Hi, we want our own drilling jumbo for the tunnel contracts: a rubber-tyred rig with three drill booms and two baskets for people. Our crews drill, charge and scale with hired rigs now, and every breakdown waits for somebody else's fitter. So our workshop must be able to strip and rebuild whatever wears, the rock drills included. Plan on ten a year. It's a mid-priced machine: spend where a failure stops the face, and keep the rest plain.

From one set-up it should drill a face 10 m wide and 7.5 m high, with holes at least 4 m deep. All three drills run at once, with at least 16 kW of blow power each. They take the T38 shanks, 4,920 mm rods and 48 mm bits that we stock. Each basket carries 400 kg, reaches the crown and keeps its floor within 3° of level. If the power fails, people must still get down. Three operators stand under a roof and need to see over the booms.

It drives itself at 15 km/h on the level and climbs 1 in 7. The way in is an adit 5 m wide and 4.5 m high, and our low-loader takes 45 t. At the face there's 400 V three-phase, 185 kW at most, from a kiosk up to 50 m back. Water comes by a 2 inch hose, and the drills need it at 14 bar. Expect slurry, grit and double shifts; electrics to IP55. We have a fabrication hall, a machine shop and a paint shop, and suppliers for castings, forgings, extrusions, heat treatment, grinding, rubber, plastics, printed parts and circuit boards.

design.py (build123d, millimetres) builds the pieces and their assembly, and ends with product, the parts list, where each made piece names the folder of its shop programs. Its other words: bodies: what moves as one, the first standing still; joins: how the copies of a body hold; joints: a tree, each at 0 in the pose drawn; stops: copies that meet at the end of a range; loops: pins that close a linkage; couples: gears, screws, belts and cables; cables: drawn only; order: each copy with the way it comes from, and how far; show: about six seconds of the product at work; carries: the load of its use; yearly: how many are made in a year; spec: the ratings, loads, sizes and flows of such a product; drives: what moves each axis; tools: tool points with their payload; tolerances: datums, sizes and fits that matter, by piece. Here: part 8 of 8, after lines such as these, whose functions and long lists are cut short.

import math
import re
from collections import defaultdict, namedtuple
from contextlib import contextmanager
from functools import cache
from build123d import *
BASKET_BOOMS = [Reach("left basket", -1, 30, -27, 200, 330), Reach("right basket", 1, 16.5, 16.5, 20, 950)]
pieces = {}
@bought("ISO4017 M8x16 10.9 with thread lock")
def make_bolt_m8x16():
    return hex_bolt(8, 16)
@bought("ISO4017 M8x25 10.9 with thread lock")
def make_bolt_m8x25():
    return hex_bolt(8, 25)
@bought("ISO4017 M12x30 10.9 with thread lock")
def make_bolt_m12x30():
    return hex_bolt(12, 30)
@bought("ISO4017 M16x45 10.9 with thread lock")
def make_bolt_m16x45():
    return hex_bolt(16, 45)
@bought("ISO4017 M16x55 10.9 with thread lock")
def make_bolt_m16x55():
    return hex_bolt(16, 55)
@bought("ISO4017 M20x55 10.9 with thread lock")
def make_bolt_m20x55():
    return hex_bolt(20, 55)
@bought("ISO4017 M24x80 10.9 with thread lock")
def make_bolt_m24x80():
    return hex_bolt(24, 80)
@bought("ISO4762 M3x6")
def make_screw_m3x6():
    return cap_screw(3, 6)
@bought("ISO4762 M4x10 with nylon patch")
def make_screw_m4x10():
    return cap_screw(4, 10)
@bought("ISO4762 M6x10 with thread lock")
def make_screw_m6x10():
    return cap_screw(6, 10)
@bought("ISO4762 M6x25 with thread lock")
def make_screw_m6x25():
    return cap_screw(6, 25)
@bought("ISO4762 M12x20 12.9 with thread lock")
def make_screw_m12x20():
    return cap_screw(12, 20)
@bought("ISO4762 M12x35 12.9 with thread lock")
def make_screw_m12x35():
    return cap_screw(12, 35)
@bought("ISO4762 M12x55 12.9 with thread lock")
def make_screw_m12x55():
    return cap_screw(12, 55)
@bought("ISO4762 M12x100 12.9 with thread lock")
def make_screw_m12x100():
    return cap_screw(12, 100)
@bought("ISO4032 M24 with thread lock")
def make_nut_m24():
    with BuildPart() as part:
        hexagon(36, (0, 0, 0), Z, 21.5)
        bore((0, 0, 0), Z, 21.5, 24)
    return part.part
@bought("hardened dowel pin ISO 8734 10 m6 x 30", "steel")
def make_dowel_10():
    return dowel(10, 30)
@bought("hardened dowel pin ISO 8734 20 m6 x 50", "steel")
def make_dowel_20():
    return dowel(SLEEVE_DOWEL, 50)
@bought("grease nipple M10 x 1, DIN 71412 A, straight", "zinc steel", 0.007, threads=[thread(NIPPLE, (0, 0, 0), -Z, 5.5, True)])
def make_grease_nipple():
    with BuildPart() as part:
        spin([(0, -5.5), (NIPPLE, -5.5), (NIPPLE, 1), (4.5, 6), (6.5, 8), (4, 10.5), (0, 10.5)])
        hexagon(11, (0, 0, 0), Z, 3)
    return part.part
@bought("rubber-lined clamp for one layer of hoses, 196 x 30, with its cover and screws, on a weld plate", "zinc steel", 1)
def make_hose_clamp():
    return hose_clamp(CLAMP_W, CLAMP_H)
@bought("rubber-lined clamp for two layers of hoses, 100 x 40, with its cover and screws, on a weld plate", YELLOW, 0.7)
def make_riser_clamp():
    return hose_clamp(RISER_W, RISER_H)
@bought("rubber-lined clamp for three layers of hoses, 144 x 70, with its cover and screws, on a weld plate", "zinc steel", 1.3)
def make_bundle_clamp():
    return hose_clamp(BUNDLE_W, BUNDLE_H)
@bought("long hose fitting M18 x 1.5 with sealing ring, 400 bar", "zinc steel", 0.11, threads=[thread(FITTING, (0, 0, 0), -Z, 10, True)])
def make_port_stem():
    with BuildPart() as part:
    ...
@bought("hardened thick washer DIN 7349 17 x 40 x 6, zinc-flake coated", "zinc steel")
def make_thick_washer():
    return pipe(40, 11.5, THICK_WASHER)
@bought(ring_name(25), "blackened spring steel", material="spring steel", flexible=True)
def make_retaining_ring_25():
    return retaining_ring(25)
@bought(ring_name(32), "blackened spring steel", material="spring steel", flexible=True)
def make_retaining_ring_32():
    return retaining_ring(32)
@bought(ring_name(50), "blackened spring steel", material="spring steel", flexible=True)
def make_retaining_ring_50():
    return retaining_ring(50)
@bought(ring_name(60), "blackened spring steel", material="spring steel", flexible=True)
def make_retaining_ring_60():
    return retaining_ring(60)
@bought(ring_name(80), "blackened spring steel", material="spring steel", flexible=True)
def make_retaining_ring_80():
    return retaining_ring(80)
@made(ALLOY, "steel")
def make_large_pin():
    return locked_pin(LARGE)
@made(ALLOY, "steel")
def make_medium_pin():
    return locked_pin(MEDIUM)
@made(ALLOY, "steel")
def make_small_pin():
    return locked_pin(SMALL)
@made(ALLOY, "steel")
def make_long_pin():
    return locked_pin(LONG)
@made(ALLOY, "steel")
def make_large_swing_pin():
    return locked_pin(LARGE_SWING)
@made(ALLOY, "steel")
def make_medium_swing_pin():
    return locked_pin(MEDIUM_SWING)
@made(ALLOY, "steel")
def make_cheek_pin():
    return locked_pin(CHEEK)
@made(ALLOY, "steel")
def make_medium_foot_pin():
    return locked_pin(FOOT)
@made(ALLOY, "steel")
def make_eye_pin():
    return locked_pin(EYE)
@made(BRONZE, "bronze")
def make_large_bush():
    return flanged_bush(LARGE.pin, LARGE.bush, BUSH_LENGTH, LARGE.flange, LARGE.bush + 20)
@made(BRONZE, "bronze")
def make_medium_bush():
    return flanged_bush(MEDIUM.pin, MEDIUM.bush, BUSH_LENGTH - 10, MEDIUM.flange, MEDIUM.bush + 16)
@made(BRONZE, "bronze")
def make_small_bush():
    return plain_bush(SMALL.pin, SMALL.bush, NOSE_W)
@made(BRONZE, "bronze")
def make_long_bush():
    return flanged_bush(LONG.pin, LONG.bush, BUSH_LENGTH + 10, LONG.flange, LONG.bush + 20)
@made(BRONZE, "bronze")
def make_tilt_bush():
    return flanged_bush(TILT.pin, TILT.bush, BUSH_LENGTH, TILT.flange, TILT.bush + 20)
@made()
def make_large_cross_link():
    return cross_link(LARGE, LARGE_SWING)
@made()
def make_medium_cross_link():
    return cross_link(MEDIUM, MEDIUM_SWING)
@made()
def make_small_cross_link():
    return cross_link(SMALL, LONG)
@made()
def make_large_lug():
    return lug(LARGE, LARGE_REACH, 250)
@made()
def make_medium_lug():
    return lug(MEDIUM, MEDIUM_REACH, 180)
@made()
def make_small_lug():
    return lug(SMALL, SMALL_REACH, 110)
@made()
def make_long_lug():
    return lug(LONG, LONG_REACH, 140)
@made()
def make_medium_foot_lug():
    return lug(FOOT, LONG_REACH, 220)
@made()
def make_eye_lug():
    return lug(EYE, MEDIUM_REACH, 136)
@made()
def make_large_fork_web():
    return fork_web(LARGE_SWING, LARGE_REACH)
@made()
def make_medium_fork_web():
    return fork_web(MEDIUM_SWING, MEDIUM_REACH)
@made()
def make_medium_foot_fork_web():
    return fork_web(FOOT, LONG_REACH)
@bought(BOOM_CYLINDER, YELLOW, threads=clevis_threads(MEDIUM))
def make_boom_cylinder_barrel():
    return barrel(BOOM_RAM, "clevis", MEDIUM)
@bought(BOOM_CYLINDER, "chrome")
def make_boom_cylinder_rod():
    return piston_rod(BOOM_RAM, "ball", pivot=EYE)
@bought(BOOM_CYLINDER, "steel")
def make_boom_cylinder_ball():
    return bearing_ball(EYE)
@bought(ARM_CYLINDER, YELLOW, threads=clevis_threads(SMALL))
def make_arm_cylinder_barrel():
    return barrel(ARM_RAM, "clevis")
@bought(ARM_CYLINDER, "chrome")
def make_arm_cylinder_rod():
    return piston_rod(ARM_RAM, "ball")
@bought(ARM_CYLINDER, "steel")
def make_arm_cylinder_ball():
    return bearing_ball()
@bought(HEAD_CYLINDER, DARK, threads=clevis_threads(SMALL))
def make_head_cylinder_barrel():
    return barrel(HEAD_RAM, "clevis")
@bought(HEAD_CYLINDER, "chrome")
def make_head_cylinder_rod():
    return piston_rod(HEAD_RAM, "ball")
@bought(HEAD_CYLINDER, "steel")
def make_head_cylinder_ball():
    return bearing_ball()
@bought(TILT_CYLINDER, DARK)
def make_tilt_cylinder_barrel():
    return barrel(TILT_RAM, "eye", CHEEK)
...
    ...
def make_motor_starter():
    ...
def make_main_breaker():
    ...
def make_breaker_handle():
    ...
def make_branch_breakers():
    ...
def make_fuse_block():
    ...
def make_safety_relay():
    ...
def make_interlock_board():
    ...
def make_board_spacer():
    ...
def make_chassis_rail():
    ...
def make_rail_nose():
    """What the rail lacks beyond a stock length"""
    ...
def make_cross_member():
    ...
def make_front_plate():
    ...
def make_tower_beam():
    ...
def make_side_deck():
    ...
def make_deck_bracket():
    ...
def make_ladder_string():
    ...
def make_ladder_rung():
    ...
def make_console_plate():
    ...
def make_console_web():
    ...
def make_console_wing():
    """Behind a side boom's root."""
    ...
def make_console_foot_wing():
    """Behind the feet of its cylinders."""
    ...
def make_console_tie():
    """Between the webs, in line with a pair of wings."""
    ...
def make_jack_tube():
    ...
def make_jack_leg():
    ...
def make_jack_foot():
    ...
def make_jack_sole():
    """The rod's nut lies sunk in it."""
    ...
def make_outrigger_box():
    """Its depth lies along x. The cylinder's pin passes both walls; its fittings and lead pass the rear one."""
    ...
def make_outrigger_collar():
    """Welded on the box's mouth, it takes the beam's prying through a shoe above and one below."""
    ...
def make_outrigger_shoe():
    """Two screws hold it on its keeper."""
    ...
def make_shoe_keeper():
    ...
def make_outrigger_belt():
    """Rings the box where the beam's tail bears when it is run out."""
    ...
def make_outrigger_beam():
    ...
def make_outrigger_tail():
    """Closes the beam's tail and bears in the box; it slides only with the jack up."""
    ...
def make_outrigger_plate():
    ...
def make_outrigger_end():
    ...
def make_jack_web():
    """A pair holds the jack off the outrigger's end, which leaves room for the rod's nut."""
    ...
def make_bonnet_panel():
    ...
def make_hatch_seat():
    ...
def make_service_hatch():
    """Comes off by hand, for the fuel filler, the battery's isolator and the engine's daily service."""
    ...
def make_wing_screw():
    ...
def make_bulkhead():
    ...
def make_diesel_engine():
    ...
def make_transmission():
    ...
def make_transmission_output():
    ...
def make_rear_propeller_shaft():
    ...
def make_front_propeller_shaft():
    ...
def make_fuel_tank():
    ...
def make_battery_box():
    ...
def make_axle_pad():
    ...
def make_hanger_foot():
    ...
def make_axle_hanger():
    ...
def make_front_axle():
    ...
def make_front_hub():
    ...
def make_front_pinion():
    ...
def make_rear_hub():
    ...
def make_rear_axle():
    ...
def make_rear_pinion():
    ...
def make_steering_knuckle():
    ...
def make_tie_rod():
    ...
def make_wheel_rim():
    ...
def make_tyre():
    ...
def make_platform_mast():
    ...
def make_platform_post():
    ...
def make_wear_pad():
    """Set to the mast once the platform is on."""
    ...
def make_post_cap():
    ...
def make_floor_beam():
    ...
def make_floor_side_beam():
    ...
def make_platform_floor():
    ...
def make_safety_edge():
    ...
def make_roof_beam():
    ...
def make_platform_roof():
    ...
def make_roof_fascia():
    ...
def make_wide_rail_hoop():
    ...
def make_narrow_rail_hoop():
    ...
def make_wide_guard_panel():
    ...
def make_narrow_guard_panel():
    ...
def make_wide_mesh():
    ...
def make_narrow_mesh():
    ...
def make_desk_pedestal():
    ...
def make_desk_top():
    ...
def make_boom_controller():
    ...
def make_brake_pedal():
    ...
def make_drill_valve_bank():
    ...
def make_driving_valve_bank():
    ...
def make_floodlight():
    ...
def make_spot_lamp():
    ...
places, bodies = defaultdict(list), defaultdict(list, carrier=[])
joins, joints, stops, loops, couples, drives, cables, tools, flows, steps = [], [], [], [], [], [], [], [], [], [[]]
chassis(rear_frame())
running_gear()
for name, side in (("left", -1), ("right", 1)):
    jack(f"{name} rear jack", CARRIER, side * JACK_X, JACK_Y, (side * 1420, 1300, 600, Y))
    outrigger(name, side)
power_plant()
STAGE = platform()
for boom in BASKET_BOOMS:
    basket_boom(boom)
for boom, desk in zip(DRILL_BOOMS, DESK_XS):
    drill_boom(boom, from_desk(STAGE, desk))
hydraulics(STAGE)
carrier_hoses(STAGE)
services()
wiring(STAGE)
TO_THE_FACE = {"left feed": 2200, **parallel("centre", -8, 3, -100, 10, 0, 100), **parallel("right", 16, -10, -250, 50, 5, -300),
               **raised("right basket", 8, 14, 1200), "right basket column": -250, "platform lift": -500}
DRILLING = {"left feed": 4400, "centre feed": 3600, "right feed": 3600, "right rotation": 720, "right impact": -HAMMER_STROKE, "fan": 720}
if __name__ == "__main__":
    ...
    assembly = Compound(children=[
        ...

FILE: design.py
        *[at * make_skid_brace() for at in places["Skid brace"]],  # Skid brace
        *[at * make_control_plate() for at in places["Control plate"]],  # Control plate
        *[at * make_lever_guard() for at in places["Lever guard"]],  # Lever guard
        *[at * make_foot_switch() for at in places["Foot switch"]],  # Foot switch
        *[at * make_tool_board() for at in places["Tool board"]],  # Tool board
        *[at * make_basket_lamp_stand() for at in places["Basket lamp stand"]],  # Basket lamp stand
        *[at * make_basket_valve_bank() for at in places["Basket valve bank"]],  # Basket valve bank
        *[at * make_override_valve_bank() for at in places["Override valve bank"]],  # Override valve bank
        *[at * make_emergency_stop_station() for at in places["Emergency stop station"]],  # Emergency stop station
        *[at * make_button_station() for at in places["Button station"]],  # Button station
        *[at * make_rear_floor() for at in places["Rear floor"]],  # Rear floor
        *[at * make_rear_wall() for at in places["Rear wall"]],  # Rear wall
        *[at * make_rear_side() for at in places["Rear side"]],  # Rear side
        *[at * make_rear_longeron() for at in places["Rear longeron"]],  # Rear longeron
        *[at * make_tank_bearer() for at in places["Tank bearer"]],  # Tank bearer
        *[at * make_jack_filler() for at in places["Jack filler"]],  # Jack filler
        *[at * make_rear_web() for at in places["Rear web"]],  # Rear web
        *[at * make_bumper() for at in places["Bumper"]],  # Bumper
        *[at * make_rear_post() for at in places["Rear post"]],  # Rear post
        *[at * make_post_strap() for at in places["Post strap"]],  # Post strap
        *[at * make_corner_post() for at in places["Corner post"]],  # Corner post
        *[at * make_rear_beam() for at in places["Rear beam"]],  # Rear beam
        *[at * make_reel_sill() for at in places["Reel sill"]],  # Reel sill
        *[at * make_sill_post() for at in places["Sill post"]],  # Sill post
        *[at * make_left_panel() for at in places["Left panel"]],  # Left panel
        *[at * make_right_panel() for at in places["Right panel"]],  # Right panel
        *[at * make_sill_filler() for at in places["Sill filler"]],  # Sill filler
        *[at * make_box_bracket() for at in places["Box bracket"]],  # Box bracket
        *[at * make_junction_box() for at in places["Junction box"]],  # Junction box
        *[at * make_reflector() for at in places["Reflector"]],  # Reflector
        *[at * make_water_gauge() for at in places["Water gauge"]],  # Water gauge
        *[at * make_water_inlet() for at in places["Water inlet"]],  # Water inlet
        *[at * make_water_valve() for at in places["Water valve"]],  # Water valve
        *[at * make_water_pump() for at in places["Water pump"]],  # Water pump
        *[at * make_compressor() for at in places["Compressor"]],  # Compressor
        *[at * make_mains_isolator() for at in places["Mains isolator"]],  # Mains isolator
        *[at * make_motor_deck() for at in places["Motor deck"]],  # Motor deck
        *[at * make_deck_post() for at in places["Deck post"]],  # Deck post
        *[at * make_pump_motor() for at in places["Pump motor"]],  # Pump motor
        *[at * make_pump_stack() for at in places["Pump stack"]],  # Pump stack
        *[at * make_guard_post() for at in places["Guard post"]],  # Guard post
        *[at * make_guard_rail() for at in places["Guard rail"]],  # Guard rail
        *[at * make_guard_tie() for at in places["Guard tie"]],  # Guard tie
        *[at * make_guard_seat() for at in places["Guard seat"]],  # Guard seat
        *[at * make_lubricator() for at in places["Lubricator"]],  # Lubricator
        *[at * make_fan_stand() for at in places["Fan stand"]],  # Fan stand
        *[at * make_fan_rotor() for at in places["Fan rotor"]],  # Fan rotor
        *[at * make_tank_floor() for at in places["Tank floor"]],  # Tank floor
        *[at * make_tank_rear_wall() for at in places["Tank rear wall"]],  # Tank rear wall
        *[at * make_tank_front_wall() for at in places["Tank front wall"]],  # Tank front wall
        *[at * make_suction_stub() for at in places["Suction stub"]],  # Suction stub
        *[at * make_suction_valve() for at in places["Suction valve"]],  # Suction valve
        *[at * make_tank_lid() for at in places["Tank lid"]],  # Tank lid
        *[at * make_cleanout_cover() for at in places["Cleanout cover"]],  # Cleanout cover
        *[at * make_sight_glass() for at in places["Sight glass"]],  # Sight glass
        *[at * make_return_filter() for at in places["Return filter"]],  # Return filter
        *[at * make_oil_cooler() for at in places["Oil cooler"]],  # Oil cooler
        *[at * make_reel_flange() for at in places["Reel flange"]],  # Reel flange
        *[at * make_reel_core() for at in places["Reel core"]],  # Reel core
        *[at * make_cable_cleat() for at in places["Cable cleat"]],  # Cable cleat
        *[at * make_reel_shaft() for at in places["Reel shaft"]],  # Reel shaft
        *[at * make_wound_cable() for at in places["Wound cable"]],  # Wound cable
        *[at * make_reel_post() for at in places["Reel post"]],  # Reel post
        *[at * make_reel_post_cap() for at in places["Reel post cap"]],  # Reel post cap
        *[at * make_reel_drive_case() for at in places["Reel drive case"]],  # Reel drive case
        *[at * make_reel_drive_hub() for at in places["Reel drive hub"]],  # Reel drive hub
        *[at * make_slip_ring_case() for at in places["Slip ring case"]],  # Slip ring case
        *[at * make_slip_ring_hub() for at in places["Slip ring hub"]],  # Slip ring hub
        *[at * make_fairlead_frame() for at in places["Fairlead frame"]],  # Fairlead frame
        *[at * make_fairlead() for at in places["Fairlead"]],  # Fairlead
        *[at * make_fairlead_roller() for at in places["Fairlead roller"]],  # Fairlead roller
        *[at * make_cabinet_shelf() for at in places["Cabinet shelf"]],  # Cabinet shelf
        *[at * make_cabinet() for at in places["Cabinet"]],  # Cabinet
        *[at * make_cabinet_roof() for at in places["Cabinet roof"]],  # Cabinet roof
        *[at * make_mounting_panel() for at in places["Mounting panel"]],  # Mounting panel
        *[at * make_door_frame() for at in places["Door frame"]],  # Door frame
        *[at * make_door_seat() for at in places["Door seat"]],  # Door seat
        *[at * make_door_gasket() for at in places["Door gasket"]],  # Door gasket
        *[at * make_cabinet_door() for at in places["Cabinet door"]],  # Cabinet door
        *[at * make_fuse_door() for at in places["Fuse door"]],  # Fuse door
        *[at * make_door_rib() for at in places["Door rib"]],  # Door rib
        *[at * make_hinge_base() for at in places["Hinge base"]],  # Hinge base
        *[at * make_hinge_strap() for at in places["Hinge strap"]],  # Hinge strap
        *[at * make_latch_case() for at in places["Latch case"]],  # Latch case
        *[at * make_latch_cam() for at in places["Latch cam"]],  # Latch cam
        *[at * make_earth_stud() for at in places["Earth stud"]],  # Earth stud
        *[at * make_grommet_10() for at in places["Grommet 10"]],  # Grommet 10
        *[at * make_grommet_20() for at in places["Grommet 20"]],  # Grommet 20
        *[at * make_grommet_24() for at in places["Grommet 24"]],  # Grommet 24
        *[at * make_grommet_32() for at in places["Grommet 32"]],  # Grommet 32
        *[at * make_grommet_56() for at in places["Grommet 56"]],  # Grommet 56
        *[at * make_motor_starter() for at in places["Motor starter"]],  # Motor starter
        *[at * make_main_breaker() for at in places["Main breaker"]],  # Main breaker
        *[at * make_breaker_handle() for at in places["Breaker handle"]],  # Breaker handle
        *[at * make_branch_breakers() for at in places["Branch breakers"]],  # Branch breakers
        *[at * make_fuse_block() for at in places["Fuse block"]],  # Fuse block
        *[at * make_safety_relay() for at in places["Safety relay"]],  # Safety relay
        *[at * make_interlock_board() for at in places["Interlock board"]],  # Interlock board
        *[at * make_board_spacer() for at in places["Board spacer"]],  # Board spacer
        *[at * make_chassis_rail() for at in places["Chassis rail"]],  # Chassis rail
        *[at * make_rail_nose() for at in places["Rail nose"]],  # Rail nose
        *[at * make_cross_member() for at in places["Cross member"]],  # Cross member
        *[at * make_front_plate() for at in places["Front plate"]],  # Front plate
        *[at * make_tower_beam() for at in places["Tower beam"]],  # Tower beam
        *[at * make_side_deck() for at in places["Side deck"]],  # Side deck
        *[at * make_deck_bracket() for at in places["Deck bracket"]],  # Deck bracket
        *[at * make_ladder_string() for at in places["Ladder string"]],  # Ladder string
        *[at * make_ladder_rung() for at in places["Ladder rung"]],  # Ladder rung
        *[at * make_console_plate() for at in places["Console plate"]],  # Console plate
        *[at * make_console_web() for at in places["Console web"]],  # Console web
        *[at * make_console_wing() for at in places["Console wing"]],  # Console wing
        *[at * make_console_foot_wing() for at in places["Console foot wing"]],  # Console foot wing
        *[at * make_console_tie() for at in places["Console tie"]],  # Console tie
        *[at * make_jack_tube() for at in places["Jack tube"]],  # Jack tube
        *[at * make_jack_leg() for at in places["Jack leg"]],  # Jack leg
        *[at * make_jack_foot() for at in places["Jack foot"]],  # Jack foot
        *[at * make_jack_sole() for at in places["Jack sole"]],  # Jack sole
        *[at * make_outrigger_box() for at in places["Outrigger box"]],  # Outrigger box
        *[at * make_outrigger_collar() for at in places["Outrigger collar"]],  # Outrigger collar
        *[at * make_outrigger_shoe() for at in places["Outrigger shoe"]],  # Outrigger shoe
        *[at * make_shoe_keeper() for at in places["Shoe keeper"]],  # Shoe keeper
        *[at * make_outrigger_belt() for at in places["Outrigger belt"]],  # Outrigger belt
        *[at * make_outrigger_beam() for at in places["Outrigger beam"]],  # Outrigger beam
        *[at * make_outrigger_tail() for at in places["Outrigger tail"]],  # Outrigger tail
        *[at * make_outrigger_plate() for at in places["Outrigger plate"]],  # Outrigger plate
        *[at * make_outrigger_end() for at in places["Outrigger end"]],  # Outrigger end
        *[at * make_jack_web() for at in places["Jack web"]],  # Jack web
        *[at * make_bonnet_panel() for at in places["Bonnet panel"]],  # Bonnet panel
        *[at * make_hatch_seat() for at in places["Hatch seat"]],  # Hatch seat
        *[at * make_service_hatch() for at in places["Service hatch"]],  # Service hatch
        *[at * make_wing_screw() for at in places["Wing screw"]],  # Wing screw
        *[at * make_bulkhead() for at in places["Bulkhead"]],  # Bulkhead
        *[at * make_diesel_engine() for at in places["Diesel engine"]],  # Diesel engine
        *[at * make_transmission() for at in places["Transmission"]],  # Transmission
        *[at * make_transmission_output() for at in places["Transmission output"]],  # Transmission output
        *[at * make_rear_propeller_shaft() for at in places["Rear propeller shaft"]],  # Rear propeller shaft
        *[at * make_front_propeller_shaft() for at in places["Front propeller shaft"]],  # Front propeller shaft
        *[at * make_fuel_tank() for at in places["Fuel tank"]],  # Fuel tank
        *[at * make_battery_box() for at in places["Battery box"]],  # Battery box
        *[at * make_axle_pad() for at in places["Axle pad"]],  # Axle pad
        *[at * make_hanger_foot() for at in places["Hanger foot"]],  # Hanger foot
        *[at * make_axle_hanger() for at in places["Axle hanger"]],  # Axle hanger
        *[at * make_front_axle() for at in places["Front axle"]],  # Front axle
        *[at * make_front_hub() for at in places["Front hub"]],  # Front hub
        *[at * make_front_pinion() for at in places["Front pinion"]],  # Front pinion
        *[at * make_rear_hub() for at in places["Rear hub"]],  # Rear hub
        *[at * make_rear_axle() for at in places["Rear axle"]],  # Rear axle
        *[at * make_rear_pinion() for at in places["Rear pinion"]],  # Rear pinion
        *[at * make_steering_knuckle() for at in places["Steering knuckle"]],  # Steering knuckle
        *[at * make_tie_rod() for at in places["Tie rod"]],  # Tie rod
        *[at * make_wheel_rim() for at in places["Wheel rim"]],  # Wheel rim
        *[at * make_tyre() for at in places["Tyre"]],  # Tyre
        *[at * make_platform_mast() for at in places["Platform mast"]],  # Platform mast
        *[at * make_platform_post() for at in places["Platform post"]],  # Platform post
        *[at * make_wear_pad() for at in places["Wear pad"]],  # Wear pad
        *[at * make_post_cap() for at in places["Post cap"]],  # Post cap
        *[at * make_floor_beam() for at in places["Floor beam"]],  # Floor beam
        *[at * make_floor_side_beam() for at in places["Floor side beam"]],  # Floor side beam
        *[at * make_platform_floor() for at in places["Platform floor"]],  # Platform floor
        *[at * make_safety_edge() for at in places["Safety edge"]],  # Safety edge
        *[at * make_roof_beam() for at in places["Roof beam"]],  # Roof beam
        *[at * make_platform_roof() for at in places["Platform roof"]],  # Platform roof
        *[at * make_roof_fascia() for at in places["Roof fascia"]],  # Roof fascia
        *[at * make_wide_rail_hoop() for at in places["Wide rail hoop"]],  # Wide rail hoop
        *[at * make_narrow_rail_hoop() for at in places["Narrow rail hoop"]],  # Narrow rail hoop
        *[at * make_wide_guard_panel() for at in places["Wide guard panel"]],  # Wide guard panel
        *[at * make_narrow_guard_panel() for at in places["Narrow guard panel"]],  # Narrow guard panel
        *[at * make_wide_mesh() for at in places["Wide mesh"]],  # Wide mesh
        *[at * make_narrow_mesh() for at in places["Narrow mesh"]],  # Narrow mesh
        *[at * make_desk_pedestal() for at in places["Desk pedestal"]],  # Desk pedestal
        *[at * make_desk_top() for at in places["Desk top"]],  # Desk top
        *[at * make_boom_controller() for at in places["Boom controller"]],  # Boom controller
        *[at * make_brake_pedal() for at in places["Brake pedal"]],  # Brake pedal
        *[at * make_drill_valve_bank() for at in places["Drill valve bank"]],  # Drill valve bank
        *[at * make_driving_valve_bank() for at in places["Driving valve bank"]],  # Driving valve bank
        *[at * make_floodlight() for at in places["Floodlight"]],  # Floodlight
        *[at * make_spot_lamp() for at in places["Spot lamp"]],  # Spot lamp
    ])

product = {
    "name": "Tunnel rock drilling jumbo with three drill booms and two baskets",
    "yearly": 10,

    "pieces": pieces,
    "bodies": bodies,
    "joins": joins,
    "joints": joints,
    "stops": stops,
    "loops": loops,
    "couples": couples,
    "drives": drives,
    "tools": tools,
    # 400 V, 3 phases, 350 A: trailing cable 4 x 150 mm2, reel, its hollow shaft, slip ring, lockable isolator, main breaker; its earth core ends on the panel's stud, and a strap joins each door. From the breaker:
    #   three pump motors, 55 kW and 100 A each: a 4 x 35 mm2 feeder, a fused star-delta starter, and two 4 x 16 mm2 cables (24 across, 58 A a core) for the six ends of the windings;
    #   water pump 11 kW, 21 A, and compressor 7.5 kW, 15 A: a breaker, a contactor and a 4 x 6 mm2 cable (20 across) each; battery charger, 3 A: a breaker.
    # 24 V, 60 A: battery box with its 63 A fuse, charged from the mains or by the diesel; a 2 x 16 mm2 cable (20 across) to the fuse block. From there:
    #   safety relay: its two channels run through the seven stop buttons (rear, four desks, two baskets) and the platform's safety edges. It stays off until a reset button on a desk is pressed;
    #   one contact feeds the interlock board and one the diesel's fuel valve, so a stop cuts every motor. The valve's cores run in the battery's cable
    #   interlock board, 3.2 A: four self-holding relays, each with a start and a stop button on its desk, feed the coils of the three starters and of the water pump's and compressor's contactors.
    #   After a stop or a loss of power each must be started anew. The oil level and temperature switches on the return filter hold a fifth relay, ahead of the power packs' three;
    #   fan, 2.5 A: a 10 mm lead; four lamps, 21 A, four controllers, 4 A each, and the buttons: the harness (20 across) to the platform, then 10 mm leads.
    #   Each basket's foot switch opens the enabling valve of its bank, 1 A, by the basket's lead; without it the levers are dead.
    # Each drill desk's controller reads its boom's 10 encoders and works the bank's 24 solenoids: it turns the head back as the root turns, so the feed stays parallel, and it ends each range.
    #   The driver's controller reads the encoders of carrier and baskets, and ends the basket booms' ranges by their holding valves.
    # Oil, 210 bar: each power pack feeds one desk's valve bank by two hoses: the piston pump percussion (90 l/min, 32 kW), feed and boom; a gear pump rotation (60 l/min, 10 kW at the usual 100 bar).
    #   The regulator holds the sum to the motor's 55 kW. Each desk returns by a DN38 hose of its own, at 2 to 3 m/s, through cooler and filter; a drain takes the drills' leak oil to the tank.
    #   The diesel's pump feeds the driver's desk (jacks, outriggers, platform, reel, steering, brakes) and the baskets' banks. The wheels' brakes are set by springs.
    #   A changeover at the driver's desk sends that oil to the drill desks, so the booms can be moved without mains.
    #   An override bank at the foot of each tower raises and lowers its column; it has a hand pump, and brings basket and platform down without power.
    # Water, 14 bar: either inlet, stop valve, booster pump, oil cooler, desks, flushing heads, rods. Air, 6 bar: compressor, lubricator, desks, the drills' gear housings.
    "cables": cables,
    "order": steps[0],
    "show": [{"move": TO_THE_FACE, "seconds": 3}, {"move": DRILLING, "seconds": 3}],
    "carries": [{"on": [f"Basket tray-{k + 1}"], "newtons": 4000} for k in range(len(BASKET_BOOMS))] + [{"on": ["Platform floor-1"], "newtons": 3000}],
    "tolerances": {"together": [["Mouth collar", "Mouth sleeve"], ["Inner boom", "Boom key"], ["Gear housing", "Gear cover"], ["Cradle", "Rope anchor"], ["Cradle", "Back head"]]},  # dowel holes, reamed through both pieces
    "spec": {"grams": 37e6, "volts": 400, "watts": 185000, "ip": 55, "flows": flows},
}
